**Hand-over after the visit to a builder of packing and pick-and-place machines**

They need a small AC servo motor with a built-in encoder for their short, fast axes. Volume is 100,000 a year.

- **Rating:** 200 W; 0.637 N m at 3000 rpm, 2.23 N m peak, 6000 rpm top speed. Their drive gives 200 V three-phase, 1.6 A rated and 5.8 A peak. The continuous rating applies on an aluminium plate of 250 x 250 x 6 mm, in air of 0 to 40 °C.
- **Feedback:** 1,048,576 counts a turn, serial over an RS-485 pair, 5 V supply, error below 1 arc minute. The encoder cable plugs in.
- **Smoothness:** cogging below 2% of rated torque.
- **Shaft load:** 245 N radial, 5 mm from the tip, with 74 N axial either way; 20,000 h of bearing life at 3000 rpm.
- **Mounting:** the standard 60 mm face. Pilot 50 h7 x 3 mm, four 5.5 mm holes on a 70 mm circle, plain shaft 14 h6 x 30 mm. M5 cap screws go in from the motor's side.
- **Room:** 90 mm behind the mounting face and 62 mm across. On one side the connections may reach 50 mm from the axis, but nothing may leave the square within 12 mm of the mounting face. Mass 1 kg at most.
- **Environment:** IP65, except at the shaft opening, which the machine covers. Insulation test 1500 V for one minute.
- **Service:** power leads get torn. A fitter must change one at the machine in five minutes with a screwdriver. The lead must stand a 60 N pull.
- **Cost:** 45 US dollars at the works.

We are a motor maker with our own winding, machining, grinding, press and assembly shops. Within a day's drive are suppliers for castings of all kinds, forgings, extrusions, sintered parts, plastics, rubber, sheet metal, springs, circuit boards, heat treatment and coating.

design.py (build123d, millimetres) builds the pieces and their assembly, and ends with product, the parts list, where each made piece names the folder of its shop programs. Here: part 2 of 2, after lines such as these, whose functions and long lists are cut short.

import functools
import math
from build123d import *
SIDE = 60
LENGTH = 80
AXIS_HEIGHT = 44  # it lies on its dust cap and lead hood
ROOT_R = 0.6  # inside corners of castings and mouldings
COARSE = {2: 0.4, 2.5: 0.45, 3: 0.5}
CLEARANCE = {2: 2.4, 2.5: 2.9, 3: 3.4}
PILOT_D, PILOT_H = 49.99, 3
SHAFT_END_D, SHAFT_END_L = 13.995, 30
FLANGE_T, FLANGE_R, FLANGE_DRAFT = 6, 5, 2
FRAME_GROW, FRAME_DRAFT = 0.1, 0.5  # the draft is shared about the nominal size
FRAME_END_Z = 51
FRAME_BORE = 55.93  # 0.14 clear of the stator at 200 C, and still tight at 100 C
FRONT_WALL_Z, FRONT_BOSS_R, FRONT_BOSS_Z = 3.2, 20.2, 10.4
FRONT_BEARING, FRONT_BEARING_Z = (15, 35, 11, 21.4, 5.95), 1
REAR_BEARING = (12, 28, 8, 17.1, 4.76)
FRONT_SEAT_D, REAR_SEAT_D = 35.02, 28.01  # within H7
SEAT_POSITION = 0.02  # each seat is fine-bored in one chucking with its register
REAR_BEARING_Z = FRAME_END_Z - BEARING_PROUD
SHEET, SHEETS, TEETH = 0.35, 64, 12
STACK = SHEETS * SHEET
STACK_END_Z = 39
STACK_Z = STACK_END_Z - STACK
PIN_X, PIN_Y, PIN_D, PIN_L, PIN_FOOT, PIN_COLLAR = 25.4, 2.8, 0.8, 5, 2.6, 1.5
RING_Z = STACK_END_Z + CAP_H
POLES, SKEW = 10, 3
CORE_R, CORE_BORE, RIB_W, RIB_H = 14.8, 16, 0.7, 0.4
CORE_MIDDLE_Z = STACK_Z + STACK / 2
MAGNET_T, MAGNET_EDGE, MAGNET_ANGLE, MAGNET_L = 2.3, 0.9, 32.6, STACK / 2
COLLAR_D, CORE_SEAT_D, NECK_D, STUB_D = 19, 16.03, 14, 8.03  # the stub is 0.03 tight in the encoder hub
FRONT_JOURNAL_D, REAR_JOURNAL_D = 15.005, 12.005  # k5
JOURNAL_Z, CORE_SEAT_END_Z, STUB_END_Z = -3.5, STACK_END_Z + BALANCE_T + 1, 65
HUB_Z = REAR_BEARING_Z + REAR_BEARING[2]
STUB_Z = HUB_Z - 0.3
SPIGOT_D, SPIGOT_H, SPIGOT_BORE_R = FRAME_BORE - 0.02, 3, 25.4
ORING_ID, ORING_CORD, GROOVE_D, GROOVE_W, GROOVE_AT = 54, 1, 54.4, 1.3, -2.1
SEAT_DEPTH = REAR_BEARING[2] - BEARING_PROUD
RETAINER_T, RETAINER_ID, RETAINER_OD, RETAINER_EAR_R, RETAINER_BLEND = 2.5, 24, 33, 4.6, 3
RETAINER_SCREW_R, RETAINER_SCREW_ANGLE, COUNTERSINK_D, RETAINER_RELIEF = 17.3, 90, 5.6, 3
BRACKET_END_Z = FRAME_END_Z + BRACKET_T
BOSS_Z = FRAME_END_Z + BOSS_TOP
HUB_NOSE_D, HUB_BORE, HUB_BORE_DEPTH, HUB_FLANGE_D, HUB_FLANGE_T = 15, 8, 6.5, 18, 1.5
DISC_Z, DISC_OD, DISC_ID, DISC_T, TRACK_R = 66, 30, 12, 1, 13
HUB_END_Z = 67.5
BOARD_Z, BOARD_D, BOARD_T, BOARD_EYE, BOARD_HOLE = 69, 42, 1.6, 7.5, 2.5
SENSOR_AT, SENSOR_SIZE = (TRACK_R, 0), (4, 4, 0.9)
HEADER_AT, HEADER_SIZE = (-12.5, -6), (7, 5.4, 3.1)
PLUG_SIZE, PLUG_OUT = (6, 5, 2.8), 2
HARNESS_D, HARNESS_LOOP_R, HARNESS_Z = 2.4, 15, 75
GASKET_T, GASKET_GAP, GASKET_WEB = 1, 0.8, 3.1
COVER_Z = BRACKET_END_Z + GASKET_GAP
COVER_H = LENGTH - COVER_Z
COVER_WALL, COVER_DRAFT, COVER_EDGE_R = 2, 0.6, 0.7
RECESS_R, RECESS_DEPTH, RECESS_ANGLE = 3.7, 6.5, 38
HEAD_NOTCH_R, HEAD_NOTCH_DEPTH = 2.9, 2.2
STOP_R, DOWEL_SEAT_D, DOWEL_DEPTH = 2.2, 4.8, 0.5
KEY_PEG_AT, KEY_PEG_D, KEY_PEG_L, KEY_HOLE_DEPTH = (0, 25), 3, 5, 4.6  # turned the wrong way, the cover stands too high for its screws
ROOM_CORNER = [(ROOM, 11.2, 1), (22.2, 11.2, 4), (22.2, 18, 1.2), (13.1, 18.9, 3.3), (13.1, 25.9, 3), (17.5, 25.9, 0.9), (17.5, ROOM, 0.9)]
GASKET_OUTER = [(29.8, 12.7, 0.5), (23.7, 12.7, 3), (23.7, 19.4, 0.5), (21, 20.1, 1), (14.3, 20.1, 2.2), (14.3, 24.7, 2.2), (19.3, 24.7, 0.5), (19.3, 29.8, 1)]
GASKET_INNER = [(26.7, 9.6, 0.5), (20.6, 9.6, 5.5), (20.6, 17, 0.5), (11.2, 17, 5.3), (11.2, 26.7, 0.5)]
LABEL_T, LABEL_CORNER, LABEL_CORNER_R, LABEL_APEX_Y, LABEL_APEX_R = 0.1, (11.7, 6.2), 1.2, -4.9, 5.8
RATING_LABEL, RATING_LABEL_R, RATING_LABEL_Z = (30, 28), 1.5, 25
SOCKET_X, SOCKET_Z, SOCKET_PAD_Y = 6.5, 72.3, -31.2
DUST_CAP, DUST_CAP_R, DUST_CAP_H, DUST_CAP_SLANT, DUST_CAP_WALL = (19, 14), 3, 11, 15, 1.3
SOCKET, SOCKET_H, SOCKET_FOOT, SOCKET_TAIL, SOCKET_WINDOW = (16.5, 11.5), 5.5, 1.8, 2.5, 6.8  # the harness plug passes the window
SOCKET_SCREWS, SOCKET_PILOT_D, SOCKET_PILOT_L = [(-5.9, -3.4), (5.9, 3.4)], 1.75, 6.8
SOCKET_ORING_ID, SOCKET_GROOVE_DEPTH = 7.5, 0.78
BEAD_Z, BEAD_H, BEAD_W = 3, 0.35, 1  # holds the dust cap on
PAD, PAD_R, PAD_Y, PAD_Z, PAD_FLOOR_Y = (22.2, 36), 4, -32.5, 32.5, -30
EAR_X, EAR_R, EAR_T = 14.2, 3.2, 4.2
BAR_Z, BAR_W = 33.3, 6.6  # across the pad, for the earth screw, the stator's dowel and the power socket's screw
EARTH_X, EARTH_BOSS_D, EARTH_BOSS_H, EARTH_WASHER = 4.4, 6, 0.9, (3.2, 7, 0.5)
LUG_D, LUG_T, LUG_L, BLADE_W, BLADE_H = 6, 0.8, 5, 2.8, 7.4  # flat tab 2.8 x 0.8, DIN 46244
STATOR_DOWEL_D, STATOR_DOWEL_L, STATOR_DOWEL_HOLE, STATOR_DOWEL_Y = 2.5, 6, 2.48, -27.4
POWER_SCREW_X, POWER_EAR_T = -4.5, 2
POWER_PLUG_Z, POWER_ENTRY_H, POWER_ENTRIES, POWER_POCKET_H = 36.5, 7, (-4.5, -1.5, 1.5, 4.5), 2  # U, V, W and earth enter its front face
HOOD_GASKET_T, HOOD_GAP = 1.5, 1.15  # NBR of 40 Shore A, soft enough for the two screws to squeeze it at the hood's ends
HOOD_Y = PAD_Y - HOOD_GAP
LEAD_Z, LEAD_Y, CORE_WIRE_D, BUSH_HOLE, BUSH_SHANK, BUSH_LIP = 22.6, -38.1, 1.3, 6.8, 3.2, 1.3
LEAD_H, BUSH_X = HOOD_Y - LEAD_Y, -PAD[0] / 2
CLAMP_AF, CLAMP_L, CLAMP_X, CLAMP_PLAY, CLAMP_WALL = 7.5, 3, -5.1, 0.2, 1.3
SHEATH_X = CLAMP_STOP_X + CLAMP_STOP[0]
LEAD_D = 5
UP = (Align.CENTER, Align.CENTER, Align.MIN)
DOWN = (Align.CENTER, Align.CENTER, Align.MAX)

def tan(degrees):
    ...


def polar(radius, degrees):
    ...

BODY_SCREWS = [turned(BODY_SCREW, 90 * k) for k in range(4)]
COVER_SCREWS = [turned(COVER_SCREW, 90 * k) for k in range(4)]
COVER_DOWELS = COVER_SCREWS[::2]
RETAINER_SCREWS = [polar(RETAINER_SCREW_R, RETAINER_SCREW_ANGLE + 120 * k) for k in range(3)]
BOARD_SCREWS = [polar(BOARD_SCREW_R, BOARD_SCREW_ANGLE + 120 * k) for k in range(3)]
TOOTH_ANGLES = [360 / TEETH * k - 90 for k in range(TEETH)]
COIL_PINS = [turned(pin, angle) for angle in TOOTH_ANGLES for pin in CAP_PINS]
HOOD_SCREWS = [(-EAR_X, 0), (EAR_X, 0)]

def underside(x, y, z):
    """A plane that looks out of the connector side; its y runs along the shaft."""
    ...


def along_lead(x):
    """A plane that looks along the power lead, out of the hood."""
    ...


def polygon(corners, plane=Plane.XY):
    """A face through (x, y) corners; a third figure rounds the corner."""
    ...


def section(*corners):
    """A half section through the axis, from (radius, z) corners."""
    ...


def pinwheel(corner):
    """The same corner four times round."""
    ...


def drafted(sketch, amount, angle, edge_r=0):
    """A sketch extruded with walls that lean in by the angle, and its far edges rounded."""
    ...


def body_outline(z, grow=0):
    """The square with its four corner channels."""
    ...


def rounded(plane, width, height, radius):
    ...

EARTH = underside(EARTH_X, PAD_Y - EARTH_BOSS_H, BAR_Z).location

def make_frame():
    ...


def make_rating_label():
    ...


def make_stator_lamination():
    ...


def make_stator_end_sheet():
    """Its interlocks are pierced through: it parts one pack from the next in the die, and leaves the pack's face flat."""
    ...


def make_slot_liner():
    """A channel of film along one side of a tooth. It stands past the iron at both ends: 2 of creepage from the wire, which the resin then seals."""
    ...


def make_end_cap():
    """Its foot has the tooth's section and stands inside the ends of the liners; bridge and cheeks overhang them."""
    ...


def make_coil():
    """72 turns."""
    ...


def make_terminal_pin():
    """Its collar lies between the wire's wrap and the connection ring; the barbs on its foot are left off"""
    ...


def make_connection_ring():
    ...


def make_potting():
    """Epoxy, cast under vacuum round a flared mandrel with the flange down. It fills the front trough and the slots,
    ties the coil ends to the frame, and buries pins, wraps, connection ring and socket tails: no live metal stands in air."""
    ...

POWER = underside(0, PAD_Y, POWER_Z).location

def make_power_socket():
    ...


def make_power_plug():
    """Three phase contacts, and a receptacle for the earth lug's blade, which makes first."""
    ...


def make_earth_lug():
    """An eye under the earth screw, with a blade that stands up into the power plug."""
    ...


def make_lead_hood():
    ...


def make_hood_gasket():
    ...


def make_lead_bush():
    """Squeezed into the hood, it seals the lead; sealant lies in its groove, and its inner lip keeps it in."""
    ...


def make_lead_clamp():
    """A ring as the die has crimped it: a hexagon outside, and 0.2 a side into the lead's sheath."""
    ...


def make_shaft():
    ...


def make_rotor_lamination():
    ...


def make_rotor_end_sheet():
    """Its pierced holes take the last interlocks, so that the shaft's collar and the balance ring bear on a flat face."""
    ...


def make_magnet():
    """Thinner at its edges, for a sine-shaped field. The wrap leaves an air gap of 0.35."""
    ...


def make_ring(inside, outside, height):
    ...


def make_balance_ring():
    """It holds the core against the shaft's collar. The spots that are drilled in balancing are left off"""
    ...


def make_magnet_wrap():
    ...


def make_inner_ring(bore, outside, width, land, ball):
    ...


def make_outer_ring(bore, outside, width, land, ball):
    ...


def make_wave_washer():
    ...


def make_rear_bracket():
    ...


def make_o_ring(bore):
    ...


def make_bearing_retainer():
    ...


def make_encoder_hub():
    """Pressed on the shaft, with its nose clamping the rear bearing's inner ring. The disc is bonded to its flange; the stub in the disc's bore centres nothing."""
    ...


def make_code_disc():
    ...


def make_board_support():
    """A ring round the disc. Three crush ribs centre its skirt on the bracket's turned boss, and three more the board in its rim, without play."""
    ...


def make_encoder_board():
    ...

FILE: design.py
def make_optical_sensor():
    with BuildPart() as sensor:
        Box(*SENSOR_SIZE, align=DOWN)
        with Locations((0, 0, -SENSOR_SIZE[2])), GridLocations(1.8, 0, 2, 1):
            Box(1.2, 2.4, 0.1, align=UP, mode=Mode.SUBTRACT)
    return sensor.part


def plug_body():
    """The part that enters the header, from the wire face at y = 0 toward -y, with a key along one edge."""
    width, length, height = PLUG_SIZE[0] - 0.2, PLUG_SIZE[1], PLUG_SIZE[2] - 0.9
    with BuildPart() as body:
        extrude(polygon([(-width / 2, -height / 2), (width / 2, -height / 2), (width / 2, height / 2 - 0.6), (width / 2 - 0.6, height / 2), (-width / 2, height / 2)], Plane.XZ), length)
    return body.part


def make_harness_header():
    with BuildPart() as header:
        Box(*HEADER_SIZE, align=UP)
        with Locations((0, HEADER_SIZE[1] / 2 + PLUG_OUT, HEADER_SIZE[2] / 2)):
            add(plug_body(), mode=Mode.SUBTRACT)
    return header.part


def make_harness_plug():
    with BuildPart() as plug:
        add(plug_body())
        Box(PLUG_SIZE[0], PLUG_OUT - 0.2, PLUG_SIZE[2], align=(Align.CENTER, Align.MAX, Align.CENTER))
    return plug.part


def bead_band(deeper=0):
    """The ring in which the dust cap's bead and the socket's groove lie."""
    with BuildSketch(Plane.XY.offset(BEAD_Z)) as band:
        for inset, mode in ((DUST_CAP_WALL / 2, Mode.ADD), (DUST_CAP_WALL + BEAD_H + deeper, Mode.SUBTRACT)):
            RectangleRounded(DUST_CAP[0] - 2 * inset, DUST_CAP[1] - 2 * inset, DUST_CAP_R - inset, mode=mode)
    return band.sketch


def make_encoder_socket():
    with BuildPart() as socket:
        extrude(rounded(Plane.XY, *SOCKET, DUST_CAP_R - DUST_CAP_WALL), SOCKET_H)
        Cylinder(SOCKET_WINDOW / 2 - 0.15, SOCKET_TAIL, align=DOWN)
        add(make_ring(SOCKET_ORING_ID - 0.3, SOCKET_ORING_ID + 2 * ORING_CORD + 0.4, SOCKET_GROOVE_DEPTH), mode=Mode.SUBTRACT)
        extrude(bead_band(0.05), BEAD_W / 2 + 0.1, both=True, mode=Mode.SUBTRACT)
        with BuildSketch(Plane.XY.offset(SOCKET_FOOT)):
            with Locations(*[(x * 1.3, y * 1.5) for x, y in SOCKET_SCREWS]):
                RectangleRounded(8.2, 8, 2.2)
            Polygon((-2.8, -4.4), (2.8, -4.4), (2.8, 3.4), (1.8, 4.4), (-2.8, 4.4), align=None)  # keyed mouth
            with Locations((-1.2, -2), (1.2, -2), (0, 0), (-1.2, 2), (1.2, 2)):
                Circle(0.3, mode=Mode.SUBTRACT)
        extrude(amount=SOCKET_H, mode=Mode.SUBTRACT)
        with Locations(*SOCKET_SCREWS):
            Hole(1.2)
        with Locations(*[(x, -y, SOCKET_H) for x, y in SOCKET_SCREWS]):  # nuts for the mating plug
            Hole(1, 4)
    return socket.part


# ---------------------------------------------------------------- cover

def screw_slots(z, radius):
    """A U round each cover screw, open toward its corner."""
    with BuildSketch(Plane.XY.offset(z)) as slots:
        for k, spot in enumerate(COVER_SCREWS):
            with Locations(Location(spot, RECESS_ANGLE + 90 * k)), Locations((5, 0)):
                SlotCenterToCenter(10, 2 * radius)
    return slots.sketch


def head_notches():
    """A U round each body screw's head, open toward its side."""
    with BuildSketch() as notches:
        for k, spot in enumerate(BODY_SCREWS):
            with Locations(Location(spot, 90 + 90 * k)), Locations((2, 0)):
                SlotCenterToCenter(4, 2 * HEAD_NOTCH_R)
    return drafted(notches.sketch, HEAD_NOTCH_DEPTH, 1, ROOT_R)


def key_peg():
    """It stands on the cover's roof and reaches past the rim into the bracket."""
    floor = COVER_H - COVER_WALL
    with BuildPart() as peg:
        with Locations((*KEY_PEG_AT, floor)):
            Cone(KEY_PEG_D / 2 - 0.25, KEY_PEG_D / 2, floor + KEY_PEG_L, align=DOWN)
        chamfer(peg.edges().sort_by(Axis.Z)[0], 0.5)
    return peg.part


@functools.cache
def cover_room():
    """The hollow of the cover."""
    floor = COVER_H - COVER_WALL
    with BuildPart() as room:
        add(drafted(polygon(pinwheel(ROOM_CORNER)), floor, COVER_DRAFT, ROOT_R))
        add(drafted(screw_slots(floor, RECESS_R + COVER_WALL - 0.2), -RECESS_DEPTH, 1), mode=Mode.SUBTRACT)
        for x, z in SOCKET_SCREWS:  # a rib behind each of the socket's screws
            add(drafted(rounded(Plane((SOCKET_X + x, SOCKET_PAD_Y, floor)), 4.2, 2 * (SOCKET_PILOT_L + 1.1), 1), SOCKET_Z + z - 2.2 - COVER_Z - floor, 1), mode=Mode.SUBTRACT)
        add(key_peg(), mode=Mode.SUBTRACT)
        add(drafted(rounded(Plane((KEY_PEG_AT[0], (KEY_PEG_AT[1] + SIDE / 2) / 2, floor)), 1.4, SIDE / 2 - KEY_PEG_AT[1], 0.4), -floor, 0.55), mode=Mode.SUBTRACT)
    return room.part


def make_cover():
    pad = underside(SOCKET_X, 1 - SIDE / 2, SOCKET_Z - COVER_Z)
    pad_face = underside(SOCKET_X, SOCKET_PAD_Y, SOCKET_Z - COVER_Z)
    with BuildPart() as cover:
        add(drafted(body_outline(0), COVER_H, COVER_DRAFT, COVER_EDGE_R))
        add(drafted(screw_slots(COVER_H, RECESS_R), -RECESS_DEPTH, 1, ROOT_R), mode=Mode.SUBTRACT)
        add(drafted(rounded(pad, *DUST_CAP, DUST_CAP_R), pad.origin.Y - SOCKET_PAD_Y, 1))
        add(cover_room(), mode=Mode.SUBTRACT)
        add(key_peg())
        add(head_notches(), mode=Mode.SUBTRACT)
        with Locations(*BODY_SCREWS):  # cored out behind the notches
            Cone(1.7, 1.5, COVER_H - COVER_WALL, align=UP, mode=Mode.SUBTRACT)
        # Stops that limit the gasket's squeeze; two are longer and serve as dowels
        for spot in COVER_SCREWS:
            with Locations(spot):
                Cylinder(STOP_R, GASKET_GAP + (DOWEL_DEPTH if spot in COVER_DOWELS else 0), align=DOWN)
        with Locations((0, 0, COVER_H - RECESS_DEPTH)), Locations(*COVER_SCREWS):
            Cone(CLEARANCE[2.5] / 2 - 0.05, CLEARANCE[2.5] / 2 + 0.1, COVER_H - RECESS_DEPTH + GASKET_GAP + DOWEL_DEPTH, align=DOWN, mode=Mode.SUBTRACT)
        # Window and pilot holes for the encoder socket
        with Locations(pad_face):
            Hole(SOCKET_WINDOW / 2, 4)
            with Locations(*SOCKET_SCREWS):
                Hole(SOCKET_PILOT_D / 2, SOCKET_PILOT_L)
    return cover.part


def make_cover_gasket():
    with BuildPart() as gasket:
        extrude(polygon(pinwheel(GASKET_OUTER)), GASKET_T)
        extrude(polygon(pinwheel(GASKET_INNER)), GASKET_T, mode=Mode.SUBTRACT)
    return gasket.part


def dust_cap_lump(inset):
    roof = Plane((0, 0, DUST_CAP_H), z_dir=(-tan(DUST_CAP_SLANT), 0, 1)).offset(-inset)
    with BuildPart() as lump:
        add(drafted(rounded(Plane.XY, DUST_CAP[0] - 2 * inset, DUST_CAP[1] - 2 * inset, DUST_CAP_R - inset), 2 * DUST_CAP_H, 1))
        split(bisect_by=roof, keep=Keep.BOTTOM)
        fillet(lump.faces().sort_by(Axis.Z)[-1].edges(), 2.4 - inset)
    return lump.part


def make_dust_cap():
    with BuildPart(mode=Mode.PRIVATE) as bead:
        extrude(bead_band(), BEAD_W / 2, both=True)
        chamfer([edge for face in bead.faces().filter_by(Plane.XY) for edge in face.inner_wires()[0].edges()], BEAD_H + 0.05)
    with BuildPart() as cap:
        add(dust_cap_lump(0))
        add(dust_cap_lump(DUST_CAP_WALL), mode=Mode.SUBTRACT)
        add(bead.part)
    return cap.part


def make_warning_label():
    x, y = LABEL_CORNER
    reach = math.hypot(x, y - LABEL_APEX_Y)
    flank = math.degrees(math.atan2(y - LABEL_APEX_Y, x) - math.acos((LABEL_APEX_R - LABEL_CORNER_R) / reach))
    with BuildPart() as label:
        with BuildSketch():
            with BuildLine():
                apex = CenterArc((0, LABEL_APEX_Y), LABEL_APEX_R, -90, 90 + flank)
                corner = CenterArc(LABEL_CORNER, LABEL_CORNER_R, flank, 90 - flank)
                Line(apex @ 1, corner @ 0)
                Line(corner @ 1, (0, y + LABEL_CORNER_R))
                mirror(about=Plane.YZ)
            make_face()
        extrude(amount=LABEL_T)
    return label.part


# Cross-recessed pan heads (ISO 7045, and the tapping screw): diameter and height
PAN_HEAD = {2: (4, 1.6), 2.2: (4.2, 1.8), 2.5: (5, 2.1), 3: (5.6, 2.4)}


@functools.cache
def make_screw(size, length):
    head, height = PAN_HEAD[size]
    tip_r, tip_l = (0.38 * size, 0.12 * size) if size in COARSE else (0.2, 1.75)
    with BuildPart() as screw:
        revolve(section((0, -length), (tip_r, -length), (size / 2, tip_l - length), (size / 2, 0), (head / 2, 0), (head / 2, height, 0.55 * height), (0, height)))
        for plane in (Plane.XZ, Plane.YZ):
            wing = [(-0.28 * head, height), (-0.08 * head, 0.3 * height), (0.08 * head, 0.3 * height), (0.28 * head, height)]
            extrude(polygon(wing, plane), 0.07 * head, both=True, mode=Mode.SUBTRACT)
    return screw.part


def make_retainer_screw():
    """ISO 10642 M2.5 x 8."""
    with BuildPart() as screw:
        revolve(section((0, -8), (1, -8), (1.25, -7.75), (1.25, 1.25 - COUNTERSINK_D / 2), (COUNTERSINK_D / 2, 0), (0, 0)))
        with BuildSketch():
            RegularPolygon(1.5 / 2, 6, major_radius=False)
        extrude(amount=-1.1, mode=Mode.SUBTRACT)
    return screw.part


def make_stator_dowel():
    """ISO 2338 2.5 m6 x 6."""
    with BuildPart() as dowel:
        Cylinder(STATOR_DOWEL_D / 2, STATOR_DOWEL_L, align=UP)
        chamfer(dowel.edges().filter_by(GeomType.CIRCLE), 0.2)
    return dowel.part


# ---------------------------------------------------------------- assembly

MOTOR = Location((0, 0, AXIS_HEIGHT), (90, 0, 0))
OVER = Rot(180, 0, 0)
HOOD = underside(0, HOOD_Y, PAD_Z).location
RETAINER_SEAT = Location((0, 0, REAR_BEARING_Z), (0, 180, 0))
SOCKET_SEAT = underside(SOCKET_X, SOCKET_PAD_Y, SOCKET_Z).location
PLUG_AT = (HEADER_AT[0], HEADER_AT[1] + HEADER_SIZE[1] / 2 + PLUG_OUT, BOARD_Z + BOARD_T + HEADER_SIZE[2] / 2)
RATING_SEAT = Location((SIDE / 2 + FRAME_GROW - (RATING_LABEL_Z - FLANGE_T) * tan(FRAME_DRAFT), 0, RATING_LABEL_Z), (0, 90 - FRAME_DRAFT, 0))
SQUEEZE = (GASKET_T - GASKET_GAP) / 2
ROWS = [OVER, Rot(0, 0, 0)]  # the two packs of the rotor core, back to back


def at(z, spot=(0, 0), turn=0):
    """A place at that station of the motor."""
    return MOTOR * Location((*spot, z), (0, 0, turn))


def point(x, y, z):
    """A point of the motor in the product's frame."""
    return [x, -z, AXIS_HEIGHT + y]


def through(*stops):
    """A cable's way, as (point, heading) pairs in the motor's frame."""
    return [["stator", point(*p), [h[0], -h[2], h[1]]] for p, h in stops]


def lead_core(entry, sheath):
    """Out of the sheath, a quarter turn toward the rear, over the screw heads and into the power plug."""
    (y, z), bend = sheath, 4.7 - sheath[1]
    return through(((SHEATH_X, LEAD_Y + y, LEAD_Z + z), (1, 0, 0)), ((SHEATH_X + bend, LEAD_Y + y - 1.4, LEAD_Z + z + bend), REAR),
                   ((entry, PAD_Y - POWER_ENTRY_H, POWER_PLUG_Z), REAR))


def harness():
    """Out of the plug, in a loop over the board and down into the socket's tail: 84 long, so that the cover lifts by 50 with slack to spare."""
    (x, y, z), r = PLUG_AT, HARNESS_LOOP_R
    return through(((x, y, z), (0, 1, 0)), ((x, y + 3, z + 0.2), (0, 1, 0.12)), ((x + r, y + 3 + r, HARNESS_Z), (1, 0, 0)), ((x + 2 * r, y + 3, HARNESS_Z), (0, -1, 0)),
                   ((SOCKET_X, SOCKET_PAD_Y + SOCKET_TAIL, SOCKET_Z), (0, -1, 0)))


CORES = [polar(CORE_WIRE_D * math.sqrt(0.5), angle) for angle in (135, 45, 225, 315)]  # U, V, W and earth in the sheath, as (y, z)


def copies(piece, count, first=1):
    return [f"{piece}-{first + k}" for k in range(count)]


def put(names, way=None, travel=None, **how):
    """A step of the order; the way is in the motor's frame."""
    step = {"put": [names] if isinstance(names, str) else names, **how}
    return {**step, "from": [way[0], -way[2], way[1]], "travel": travel} if way else step


REAR, FRONT, BELOW, LEFT = (0, 0, 1), (0, 0, -1), (0, -1, 0), (-1, 0, 0)


def tooth_sheets(k):
    return [*copies("Stator lamination", SHEETS - 1, k * (SHEETS - 1) + 1), f"Stator end sheet-{k + 1}"]


def core_sheets(row):
    return [*copies("Rotor lamination", SHEETS // 2 - 1, row * (SHEETS // 2 - 1) + 1), f"Rotor end sheet-{row + 1}"]


def pack_steps(sheets, way):
    """The die stacks the sheets, each on the interlocks of its neighbour."""
    return [put(sheets[0])] + [put(sheet, way, 1) for sheet in sheets[1:]]


def tooth_steps(k):
    front_cap, rear_cap = copies("End cap", 2, 2 * k + 1)
    liners = [put(liner, (*polar(1, TOOTH_ANGLES[k] + side), 0), 6) for liner, side in zip(copies("Slot liner", 2, 2 * k + 1), (-90, 90))]
    return [*pack_steps(tooth_sheets(k), REAR), *liners, put(front_cap, FRONT, 5), put(rear_cap, REAR, 5),
            put(copies("Terminal pin", 2, 2 * k + 1), REAR, 6), put(f"Coil-{k + 1}", in_place="wound")]


def tooth_joins(k):
    sheets, coil = tooth_sheets(k), f"Coil-{k + 1}"
    front_cap, rear_cap = copies("End cap", 2, 2 * k + 1)
    return [*[[a, b, "press"] for a, b in zip(sheets, sheets[1:])],  # interlocks, drawn size on size
            [sheets[SHEETS // 2], tooth_sheets((k + 1) % TEETH)[SHEETS // 2], "weld"],
            *[[coil, wound, "tie"] for wound in (front_cap, rear_cap, *copies("Slot liner", 2, 2 * k + 1))],
            *[join for pin in copies("Terminal pin", 2, 2 * k + 1) for join in ([pin, rear_cap, "press"], [pin, coil, "solder"], [pin, "Connection ring-1", "solder"])],
            *[["Potting-1", wetted, "glue"] for wetted in (coil, front_cap, rear_cap, sheets[0], sheets[-1])]]  # it wets every sheet


def row_joins(row):
    sheets = core_sheets(row)
    seated = sheets if row else sheets[:-4]  # the front four lie over the shaft's relief
    return [*[[a, b, "press"] for a, b in zip(sheets, sheets[1:])], *[[sheet, "Shaft-1", "press"] for sheet in seated],
            # Each magnet is bonded to all the sheets under it
            *[join for magnet in copies("Magnet", POLES, row * POLES + 1) for join in ([magnet, sheets[SHEETS // 4], "glue"], [magnet, "Magnet wrap-1", "glue"])]]


def made(name, material, finish, **more):
    return {name: {"folder": name.lower().replace(" ", "_"), "material": material, "finish": finish, **more}}


def band(diameter, z, size, **more):
    """The limits of a round seat about its size as drawn, at that height of its piece."""
    return {"at": [0, diameter / 2, z], "size": size, **more}


if __name__ == "__main__":
    stator_lamination, slot_liner, end_cap, coil, terminal_pin = make_stator_lamination(), make_slot_liner(), make_end_cap(), make_coil(), make_terminal_pin()
    rotor_lamination, magnet, retainer_screw = make_rotor_lamination(), make_magnet(), make_retainer_screw()
    stator_end_sheet, rotor_end_sheet = make_stator_end_sheet(), make_rotor_end_sheet()
    assembly = Compound(children=[
        at(0) * make_frame(),  # Frame-1
        MOTOR * RATING_SEAT * make_rating_label(),  # Rating label-1
        *[at(STACK_Z + k * SHEET, turn=angle) * stator_lamination for angle in TOOTH_ANGLES for k in range(SHEETS - 1)],  # Stator lamination
        *[at(STACK_END_Z - SHEET, turn=angle) * stator_end_sheet for angle in TOOTH_ANGLES],  # Stator end sheet
        *[at(CORE_MIDDLE_Z, turn=angle) * side * slot_liner for angle in TOOTH_ANGLES for side in ROWS],  # Slot liner
        *[at(CORE_MIDDLE_Z, turn=angle) * side * Pos(0, 0, STACK / 2) * end_cap for angle in TOOTH_ANGLES for side in ROWS],  # End cap
        *[at(CORE_MIDDLE_Z, turn=angle) * coil for angle in TOOTH_ANGLES],  # Coil
        *[at(STACK_END_Z + PIN_FOOT, spot) * terminal_pin for spot in COIL_PINS],  # Terminal pin
        at(RING_Z) * make_connection_ring(),  # Connection ring-1
        at(0) * make_potting(),  # Potting-1
        MOTOR * underside(0, STATOR_DOWEL_Y, BAR_Z).location * make_stator_dowel(),  # Stator dowel-1
        MOTOR * POWER * make_power_socket(),  # Power socket-1
        MOTOR * underside(POWER_SCREW_X, PAD_Y - POWER_EAR_T, BAR_Z).location * make_screw(2.5, 6),  # Power socket screw-1
        MOTOR * EARTH * make_earth_lug(),  # Earth lug-1
        MOTOR * EARTH * Pos(0, 0, LUG_T) * make_ring(*EARTH_WASHER),  # Earth washer-1
        MOTOR * EARTH * Pos(0, 0, LUG_T + EARTH_WASHER[2]) * make_screw(3, 6),  # Earth screw-1
        MOTOR * HOOD * Pos(0, 0, -(HOOD_GASKET_T + HOOD_GAP) / 2) * make_hood_gasket(),  # Hood gasket-1
        MOTOR * HOOD * make_lead_hood(),  # Lead hood-1
        MOTOR * POWER * make_power_plug(),  # Power plug-1
        MOTOR * along_lead(BUSH_X).location * make_lead_bush(),  # Lead bush-1
        MOTOR * along_lead(CLAMP_X + CLAMP_L).location * make_lead_clamp(),  # Lead clamp-1
        *[MOTOR * HOOD * Pos(*spot, EAR_T) * make_screw(2.5, 10) for spot in HOOD_SCREWS],  # Hood screw
        at(0) * make_wave_washer(),  # Wave washer-1
        at(0) * make_shaft(),  # Shaft-1
        *[at(CORE_MIDDLE_Z) * row * Pos(0, 0, k * SHEET) * rotor_lamination for row in ROWS for k in range(SHEETS // 2 - 1)],  # Rotor lamination
        *[at(CORE_MIDDLE_Z) * row * Pos(0, 0, STACK / 2 - SHEET) * rotor_end_sheet for row in ROWS],  # Rotor end sheet
        at(STACK_END_Z) * make_balance_ring(),  # Balance ring-1
        *[at(CORE_MIDDLE_Z) * row * Rot(0, 0, 360 / POLES * k + SKEW / 2) * magnet for row in ROWS for k in range(POLES)],  # Magnet
        at(CORE_MIDDLE_Z - MAGNET_L) * make_magnet_wrap(),  # Magnet wrap-1
        at(FRONT_BEARING_Z) * make_inner_ring(*FRONT_BEARING),  # Front bearing inner ring-1
        at(FRONT_BEARING_Z) * make_outer_ring(*FRONT_BEARING),  # Front bearing outer ring-1
        at(REAR_BEARING_Z) * make_inner_ring(*REAR_BEARING),  # Rear bearing inner ring-1
        at(REAR_BEARING_Z) * make_outer_ring(*REAR_BEARING),  # Rear bearing outer ring-1
        MOTOR * RETAINER_SEAT * make_bearing_retainer(),  # Bearing retainer-1
        at(FRAME_END_Z) * make_rear_bracket(),  # Rear bracket-1
        at(FRAME_END_Z + GROOVE_AT + GROOVE_W / 2) * make_o_ring(ORING_ID),  # O-ring-1
        *[MOTOR * RETAINER_SEAT * Pos(*spot, RETAINER_T) * retainer_screw for spot in RETAINER_SCREWS],  # Retainer screw
        *[at(BRACKET_END_Z, spot) * make_screw(3, 12) for spot in BODY_SCREWS],  # Body screw
        at(HUB_Z) * make_encoder_hub(),  # Encoder hub-1
        at(DISC_Z) * make_code_disc(),  # Code disc-1
        at(HUB_END_Z) * make_screw(3, 8),  # Hub screw-1
        at(BOSS_Z) * make_board_support(),  # Board support-1
        at(BOARD_Z) * make_encoder_board(),  # Encoder board-1
        at(BOARD_Z, SENSOR_AT) * make_optical_sensor(),  # Optical sensor-1
        at(BOARD_Z + BOARD_T, HEADER_AT) * make_harness_header(),  # Harness header-1
        at(PLUG_AT[2], PLUG_AT[:2]) * make_harness_plug(),  # Harness plug-1
        *[at(BOARD_Z + BOARD_T, spot) * make_screw(2, 14) for spot in BOARD_SCREWS],  # Board screw
        at(BRACKET_END_Z - SQUEEZE) * make_cover_gasket(),  # Cover gasket-1
        at(COVER_Z) * make_cover(),  # Cover-1
        *[at(LENGTH - RECESS_DEPTH, spot) * make_screw(2.5, 20) for spot in COVER_SCREWS],  # Cover screw
        at(LENGTH) * make_warning_label(),  # Warning label-1
        MOTOR * SOCKET_SEAT * make_encoder_socket(),  # Encoder socket-1
        MOTOR * SOCKET_SEAT * Pos(0, 0, SOCKET_GROOVE_DEPTH / 2) * make_o_ring(SOCKET_ORING_ID),  # Socket O-ring-1
        *[MOTOR * SOCKET_SEAT * Pos(*spot, SOCKET_FOOT) * make_screw(2.2, 8) for spot in SOCKET_SCREWS],  # Socket screw
        MOTOR * SOCKET_SEAT * make_dust_cap(),  # Dust cap-1
    ])

    shaft_load = point(0, 0, 5 - SHAFT_END_L)
    product = {
        "name": "AC servo motor, 200 W, 60 mm frame",
        "yearly": 100000,
        "pieces": {
            **made("Frame", "aluminium A380", "black paint"),
            **made("Rear bracket", "aluminium A380", "black paint"),
            **made("Cover", "PBT-GF30 V0", "black plastic"),
            **made("Cover gasket", "rubber NBR", "black rubber"),
            **made("Stator lamination", "electrical steel M270-35A", "steel"),
            **made("Stator end sheet", "electrical steel M270-35A", "steel"),
            **made("Slot liner", "PET", "white plastic", flexible=True, set=True),  # folded as it is pushed onto the tooth
            **made("End cap", "PBT-GF30 V0", "#e6dfc8 plastic"),
            **made("Connection ring", "FR4", "green plastic"),
            **made("Lead hood", "PBT-GF30 V0", "black plastic"),
            **made("Hood gasket", "rubber NBR", "black rubber"),
            **made("Lead bush", "rubber NBR", "black rubber"),
            **made("Shaft", "steel C45", "steel"),
            **made("Rotor lamination", "electrical steel M270-35A", "steel"),
            **made("Rotor end sheet", "electrical steel M270-35A", "steel"),
            **made("Balance ring", "brass C360", "brass"),
            **made("Bearing retainer", "steel DC01", "zinc steel"),
            **made("Encoder hub", "aluminium 6061-T6", "aluminium"),
            **made("Board support", "PBT-GF30", "dark grey plastic"),
            **made("Encoder board", "FR4", "green plastic"),
            **made("Dust cap", "TPE", "black plastic"),
            **made("Warning label", "PET", "white plastic"),
            **made("Rating label", "PET", "light grey plastic"),
            "Coil": {"bought": "enamelled copper wire 0.4 mm, class F, 72 turns wound on the tooth", "material": "copper", "finish": "copper", "grams": 5.9},
            "Terminal pin": {"bought": "tinned terminal pin 0.8 x 5, barbed, with collar", "material": "phosphor bronze", "finish": "tin"},
            "Potting": {"bought": "epoxy potting resin, class F", "material": "epoxy", "finish": "#8a5a20 plastic", "grams": 34},

            "Magnet": {"bought": "NdFeB arc magnet N48SH, 8.8 x 2.3 x 11.2, nickel plated", "material": "NdFeB", "finish": "nickel", "grams": 1.4},
            "Magnet wrap": {"bought": "glass-fibre banding tape 0.15 mm, with resin", "material": "glass fibre", "finish": "#d8d0a0 plastic", "grams": 0.7},
            # Both bearings are ordered as 2RZ C3: non-contact seals, and radial clearance that outlasts the press fit and the heat
            "Front bearing inner ring": {"bought": "BEARING 6202", "grams": 14},
            "Front bearing outer ring": {"bought": "BEARING 6202", "grams": 31},
            "Rear bearing inner ring": {"bought": "BEARING 6001", "grams": 7},
            "Rear bearing outer ring": {"bought": "BEARING 6001", "grams": 15},
            "Wave washer": {"bought": "wave spring washer 28 x 34.5 x 0.4, free height 1.9", "material": "spring steel", "finish": "blackened steel", "flexible": True},
            "O-ring": {"bought": "ORING 54x1", "material": "rubber NBR"},
            "Socket O-ring": {"bought": "ORING 7.5x1", "material": "rubber NBR"},
            "Code disc": {"bought": "reflective code disc 30 x 12 x 1, chrome on glass, 512 lines, index, three pole tracks and a centring ring", "material": "glass", "finish": "chrome", "grams": 1.5},
            "Optical sensor": {"bought": "reflective encoder sensor, sine, cosine, index and three pole signals, 3.3 V, 105 C, QFN-24", "material": "epoxy", "finish": "black plastic", "grams": 0.05},
            "Harness header": {"bought": "header Molex Pico-Clasp 202396-0507, 5 poles, 1 A, 105 C", "material": "PA6", "finish": "#e6dfc8 plastic", "grams": 0.15},
            "Harness plug": {"bought": "plug Molex Pico-Clasp 501330-0500, 5 poles, 1 A, 105 C", "material": "PBT-GF30", "finish": "white plastic", "grams": 0.05},
            "Encoder socket": {"bought": "sealed encoder socket, 5 poles, 1 A, 105 C, IP65", "material": "PBT-GF30", "finish": "black plastic", "grams": 2},
            "Power socket": {"bought": "motor power socket, 3 poles with solder tails, keyed, 250 V, 8 A, 125 C", "material": "PBT-GF30 V0", "finish": "black plastic", "grams": 1.4},
            "Power plug": {"bought": "motor power plug, 3 poles and earth, crimp contacts, keyed, 250 V, 8 A, 125 C", "material": "PBT-GF30 V0", "finish": "black plastic", "grams": 2},
            "Earth lug": {"bought": "earth terminal M3 with angled flat tab 2.8 x 0.8", "material": "brass C260", "finish": "tin"},
            "Lead clamp": {"bought": "hexagon crimp ring for a 5 mm cable, 7.5 across flats x 3", "material": "brass C260", "finish": "tin"},
            "Stator dowel": {"bought": "ISO2338 2.5x6"},
            "Earth washer": {"bought": "DIN137 M3"},
            # Every metric screw but the earth's carries a locking patch
            "Earth screw": {"bought": "ISO7045 M3x6"},
            "Power socket screw": {"bought": "ISO7045 M2.5x6"},
            "Hood screw": {"bought": "ISO7045 M2.5x10", "finish": "blackened steel"},
            "Retainer screw": {"bought": "ISO10642 M2.5x8"},
            "Body screw": {"bought": "ISO7045 M3x12", "finish": "blackened steel"},
            "Hub screw": {"bought": "ISO7045 M3x8"},
            "Board screw": {"bought": "ISO7045 M2x14"},
            "Cover screw": {"bought": "ISO7045 M2.5x20", "finish": "blackened steel"},
            "Socket screw": {"bought": "TAPPING 2.2x8"},
        },
        "bodies": {
            "stator": ["Frame-1"],
            "rotor": ["Shaft-1", *core_sheets(0), *core_sheets(1), "Balance ring-1", *copies("Magnet", 2 * POLES), "Magnet wrap-1",
                      "Front bearing inner ring-1", "Rear bearing inner ring-1", "Encoder hub-1", "Code disc-1", "Hub screw-1"],
        },
        "joints": [{"name": "shaft", "type": "hinge", "on": "stator", "moves": "rotor", "at": point(0, 0, 0), "axis": [0, 1, 0]}],
        # 288 turns a phase give 0.46 N m per ampere cold. At 100 C, 1.6 A give 0.66 N m and 5.8 A 2.27; 6000 rpm take 180 V at most.
        "drives": [{"joint": "shaft", "by": ["Coil-1", "Magnet-1"], "rated": 0.637, "peak": 2.23, "speed": 36000, "brake": False}],
        "tools": [{"on": "Shaft-1", "at": shaft_load, "payload_kg": 25}],
        "joins": [
            *[join for k in range(TEETH) for join in tooth_joins(k)],
            *[join for row in range(2) for join in row_joins(row)],
            ["Potting-1", "Frame-1", "glue"],  # the frame is also shrunk on the closed ring of teeth, 0.07 tight
            ["Potting-1", "Connection ring-1", "glue"], ["Potting-1", "Power socket-1", "glue"], ["Power socket-1", "Connection ring-1", "solder"],
            ["Stator dowel-1", "Frame-1", "press"], ["Power plug-1", "Lead hood-1", "glue"],  # the plug is bedded in its seat with sealant
            ["Balance ring-1", "Shaft-1", "press"], ["Front bearing inner ring-1", "Shaft-1", "press"], ["Rear bearing inner ring-1", "Shaft-1", "press"],
            ["Encoder hub-1", "Shaft-1", "press"], ["Code disc-1", "Encoder hub-1", "glue"], ["Hub screw-1", "Shaft-1", "glue"],
            ["Optical sensor-1", "Encoder board-1", "solder"], ["Harness header-1", "Encoder board-1", "solder"],
            ["Harness plug-1", "Harness header-1", "press"],  # held by the header's lock
            ["Lead bush-1", "Lead hood-1", "press"], ["Dust cap-1", "Encoder socket-1", "press"],  # each also has a lip or bead
            ["Warning label-1", "Cover-1", "glue"], ["Rating label-1", "Frame-1", "glue"],
        ],
        # Rails, both from the drive in its cabinet, which also holds the fuses, the overload trip and the safe-torque-off input:
        #   U, V, W: 200 V three-phase, 1.6 A rms, 5.8 A peak; cream lead 4 x 0.5 mm2, power plug, power socket, its tails, connection ring, pins, twelve coils in star
        #   earth: the lead's fourth core, power plug, blade of the lug, which lies under its own screw on the frame's milled, unpainted seat
        #   5 V, 0.15 A: encoder socket, harness (5 V, 0 V, RS-485 pair and shield in one sleeve), plug, header, encoder board, whose second regulator feeds the sensor
        # There is no brake and no fan.
        "cables": [
            {"d": LEAD_D, "finish": "#e3dfbe plastic", "through": through(
                ((SHEATH_X, LEAD_Y, LEAD_Z), LEFT), ((BUSH_X - 8, LEAD_Y, LEAD_Z), LEFT), ((-45, -32, -2), (-0.15, 0.35, -0.9)), ((-53, -15, -39), (-0.4, 0.35, -0.85)),
                ((-68, -1.5, -77), (-0.2, 0.3, -0.9)), ((-63, -2, -114), (0.45, -0.25, -0.85)))},
            *[{"d": CORE_WIRE_D, "finish": f"{colour} plastic", "through": lead_core(entry, sheath)}
              for colour, entry, sheath in zip(("red", "white", "blue", "green"), POWER_ENTRIES, CORES)],
            {"d": HARNESS_D, "finish": "grey plastic", "through": harness()},
        ],
        "order": [
            put("Frame-1"), put("Stator dowel-1", BELOW, 10),
            {"group": "stator", "steps": [
                *[step for k in range(TEETH) for step in ({"group": f"tooth {k + 1}", "steps": tooth_steps(k)}, put(f"@tooth {k + 1}", REAR, 40))],
                put("Connection ring-1", REAR, 5)]},
            # The frame is at 200 C; the dowel runs in the first tooth's notch, and turns the ring's pads to the window.
            put("@stator", REAR, 45),
            # Sealant on the socket's nose shuts the window; its tails are soldered through the frame's open end.
            put("Power socket-1", BELOW, 18), put("Power socket screw-1", BELOW, 10), put("Potting-1", in_place="poured"),
            put("Earth lug-1", BELOW, 6), put("Earth washer-1", BELOW, 8), put("Earth screw-1", BELOW, 14),
            # Lead, hood and plug are made up on the bench: the lead is threaded in, crimped, drawn back into the pocket and wired to the plug.
            {"group": "hood", "steps": [put("Lead hood-1"), put("Lead bush-1", LEFT, 6), put("Lead clamp-1", path=[[CLAMP_L + 0.5, 0, 0], [0, 0, 12]]),
                                        put("Power plug-1", (0, 1, 0), 12), put("Hood gasket-1", (0, 1, 0), 4)]},
            put("@hood", BELOW, 12), put(copies("Hood screw", 2), BELOW, 12),
            put("Wave washer-1", REAR, 55),
            {"group": "rotor", "steps": [
                put("Shaft-1"),
                {"group": "front pack", "steps": pack_steps(core_sheets(0), FRONT)}, put("@front pack", REAR, 50),
                {"group": "rear pack", "steps": pack_steps(core_sheets(1), REAR)}, put("@rear pack", REAR, 40), put("Balance ring-1", REAR, 28),
                put(copies("Magnet", POLES), FRONT, 15), put(copies("Magnet", POLES, POLES + 1), REAR, 15), put("Magnet wrap-1", in_place="wound"),
                put(["Front bearing inner ring-1", "Front bearing outer ring-1"], FRONT, 45),
                # The rear bearing is clamped in the bracket first, in plain view; a sleeve through the bracket's lip then presses its inner ring on the shaft.
                {"group": "bracket", "steps": [
                    put("Rear bracket-1"), put("O-ring-1", FRONT, 4), put(["Rear bearing inner ring-1", "Rear bearing outer ring-1"], FRONT, 12),
                    put("Bearing retainer-1", FRONT, 5), put(copies("Retainer screw", 3), FRONT, 10)]},
                put("@bracket", REAR, 20),
                # The hub is pressed on while the shaft's tip still stands on the anvil, so that no force passes through the bearings' balls.
                put("Encoder hub-1", REAR, 8), put("Hub screw-1", REAR, 10)]},
            put("@rotor", REAR, 85), put(copies("Body screw", 4), REAR, 14),
            # The disc is centred on the finished motor: the shaft turns in its own bearings under a microscope, a pusher brings the disc's centring ring
            # to within 0.002 of the axis, and UV light cures the glue. That leaves 32 arc seconds, and no fit adds to it.
            put("Code disc-1", REAR, 5), put("Board support-1", REAR, 12),
            {"group": "board", "steps": [put("Encoder board-1"), put("Optical sensor-1", FRONT, 3), put("Harness header-1", REAR, 3)]},
            put("@board", REAR, 5), put(copies("Board screw", 3), REAR, 16), put("Cover gasket-1", REAR, 18),
            {"group": "cover", "steps": [
                put("Cover-1"), {"group": "socket", "steps": [put("Encoder socket-1"), put("Socket O-ring-1", (0, 1, 0), 4)]},
                put("@socket", BELOW, 6), put(copies("Socket screw", 2), BELOW, 12)]},
            # The plug comes wired to the socket; one arm holds the cover 50 over its seat while the other plugs in.
            put("Harness plug-1", (0, 1, 0), 5),
            put("@cover", REAR, 50), put(copies("Cover screw", 4), REAR, 28), put("Dust cap-1", BELOW, 8),
            put("Warning label-1", REAR, 3), put("Rating label-1", (1, 0, 0), 3),
        ],
        "show": [{"move": {"shaft": 90}, "seconds": 0.6}, {"move": {"shaft": 180}, "seconds": 0.6}, {"move": {"shaft": 270}, "seconds": 0.6},
                 {"move": {"shaft": 1440}, "seconds": 2.4, "steady": True}, {"move": {"shaft": 0}, "seconds": 1.8}],
        "tolerances": {
            "Shaft": {"features": [
                band(SHAFT_END_D, -SHAFT_END_L / 2, [-0.006, 0.005], position=0.01),  # 14 h6
                band(FRONT_JOURNAL_D, FRONT_BEARING_Z + FRONT_BEARING[2] / 2, "js5"), band(REAR_JOURNAL_D, REAR_BEARING_Z + REAR_BEARING[2] / 2, "js5"),  # 15 k5 and 12 k5
                band(CORE_SEAT_D, CORE_MIDDLE_Z, "h5"), band(STUB_D, (STUB_Z + STUB_END_Z) / 2, "h5")]},
            "Frame": {"features": [
                band(PILOT_D, -PILOT_H / 2, [-0.015, 0.01], position=0.025),  # 50 h7
                band(FRONT_SEAT_D, FRONT_BOSS_Z / 2, [-0.011, 0.005], position=SEAT_POSITION),  # 35 G6: the ring floats in the cold too
                band(FRAME_BORE, CORE_MIDDLE_Z, "JS6")]},
            "Rear bracket": {"features": [
                band(REAR_SEAT_D, SEAT_DEPTH / 2, [-0.01, 0.005], position=SEAT_POSITION),  # the lower part of 28 H7
                band(SPIGOT_D, (GROOVE_AT - SPIGOT_H) / 2, "js6")]},
            "Encoder hub": {"features": [band(HUB_BORE, HUB_BORE_DEPTH / 2, "H7")]},
            **{sheet: {"features": [band(CORE_BORE, SHEET / 2, [-0.035, 0.018])]} for sheet in ("Rotor lamination", "Rotor end sheet")},  # always tight on the shaft
        },
        "stands": False, "mounted": ["Frame-1"],
        "carries": [{"on": ["Shaft-1"], "newtons": 245}],
        "spec": {
            "size": [SIDE, LENGTH + SHAFT_END_L, SIDE / 2 + AXIS_HEIGHT], "grams": 900, "volts": 200, "watts": 200,
            "ip": 65,  # but for the gap round the shaft, which the machine covers
            "mates": [["Frame-1", "PCD 70"]],
            "loads": [{"on": "Shaft-1", "newtons": 245, "way": [0, 0, -1], "at": shaft_load}, {"on": "Shaft-1", "newtons": 74, "way": [0, -1, 0], "at": shaft_load},
                      {"joint": "shaft", "newton_metres": 2.23}],
        },
    }
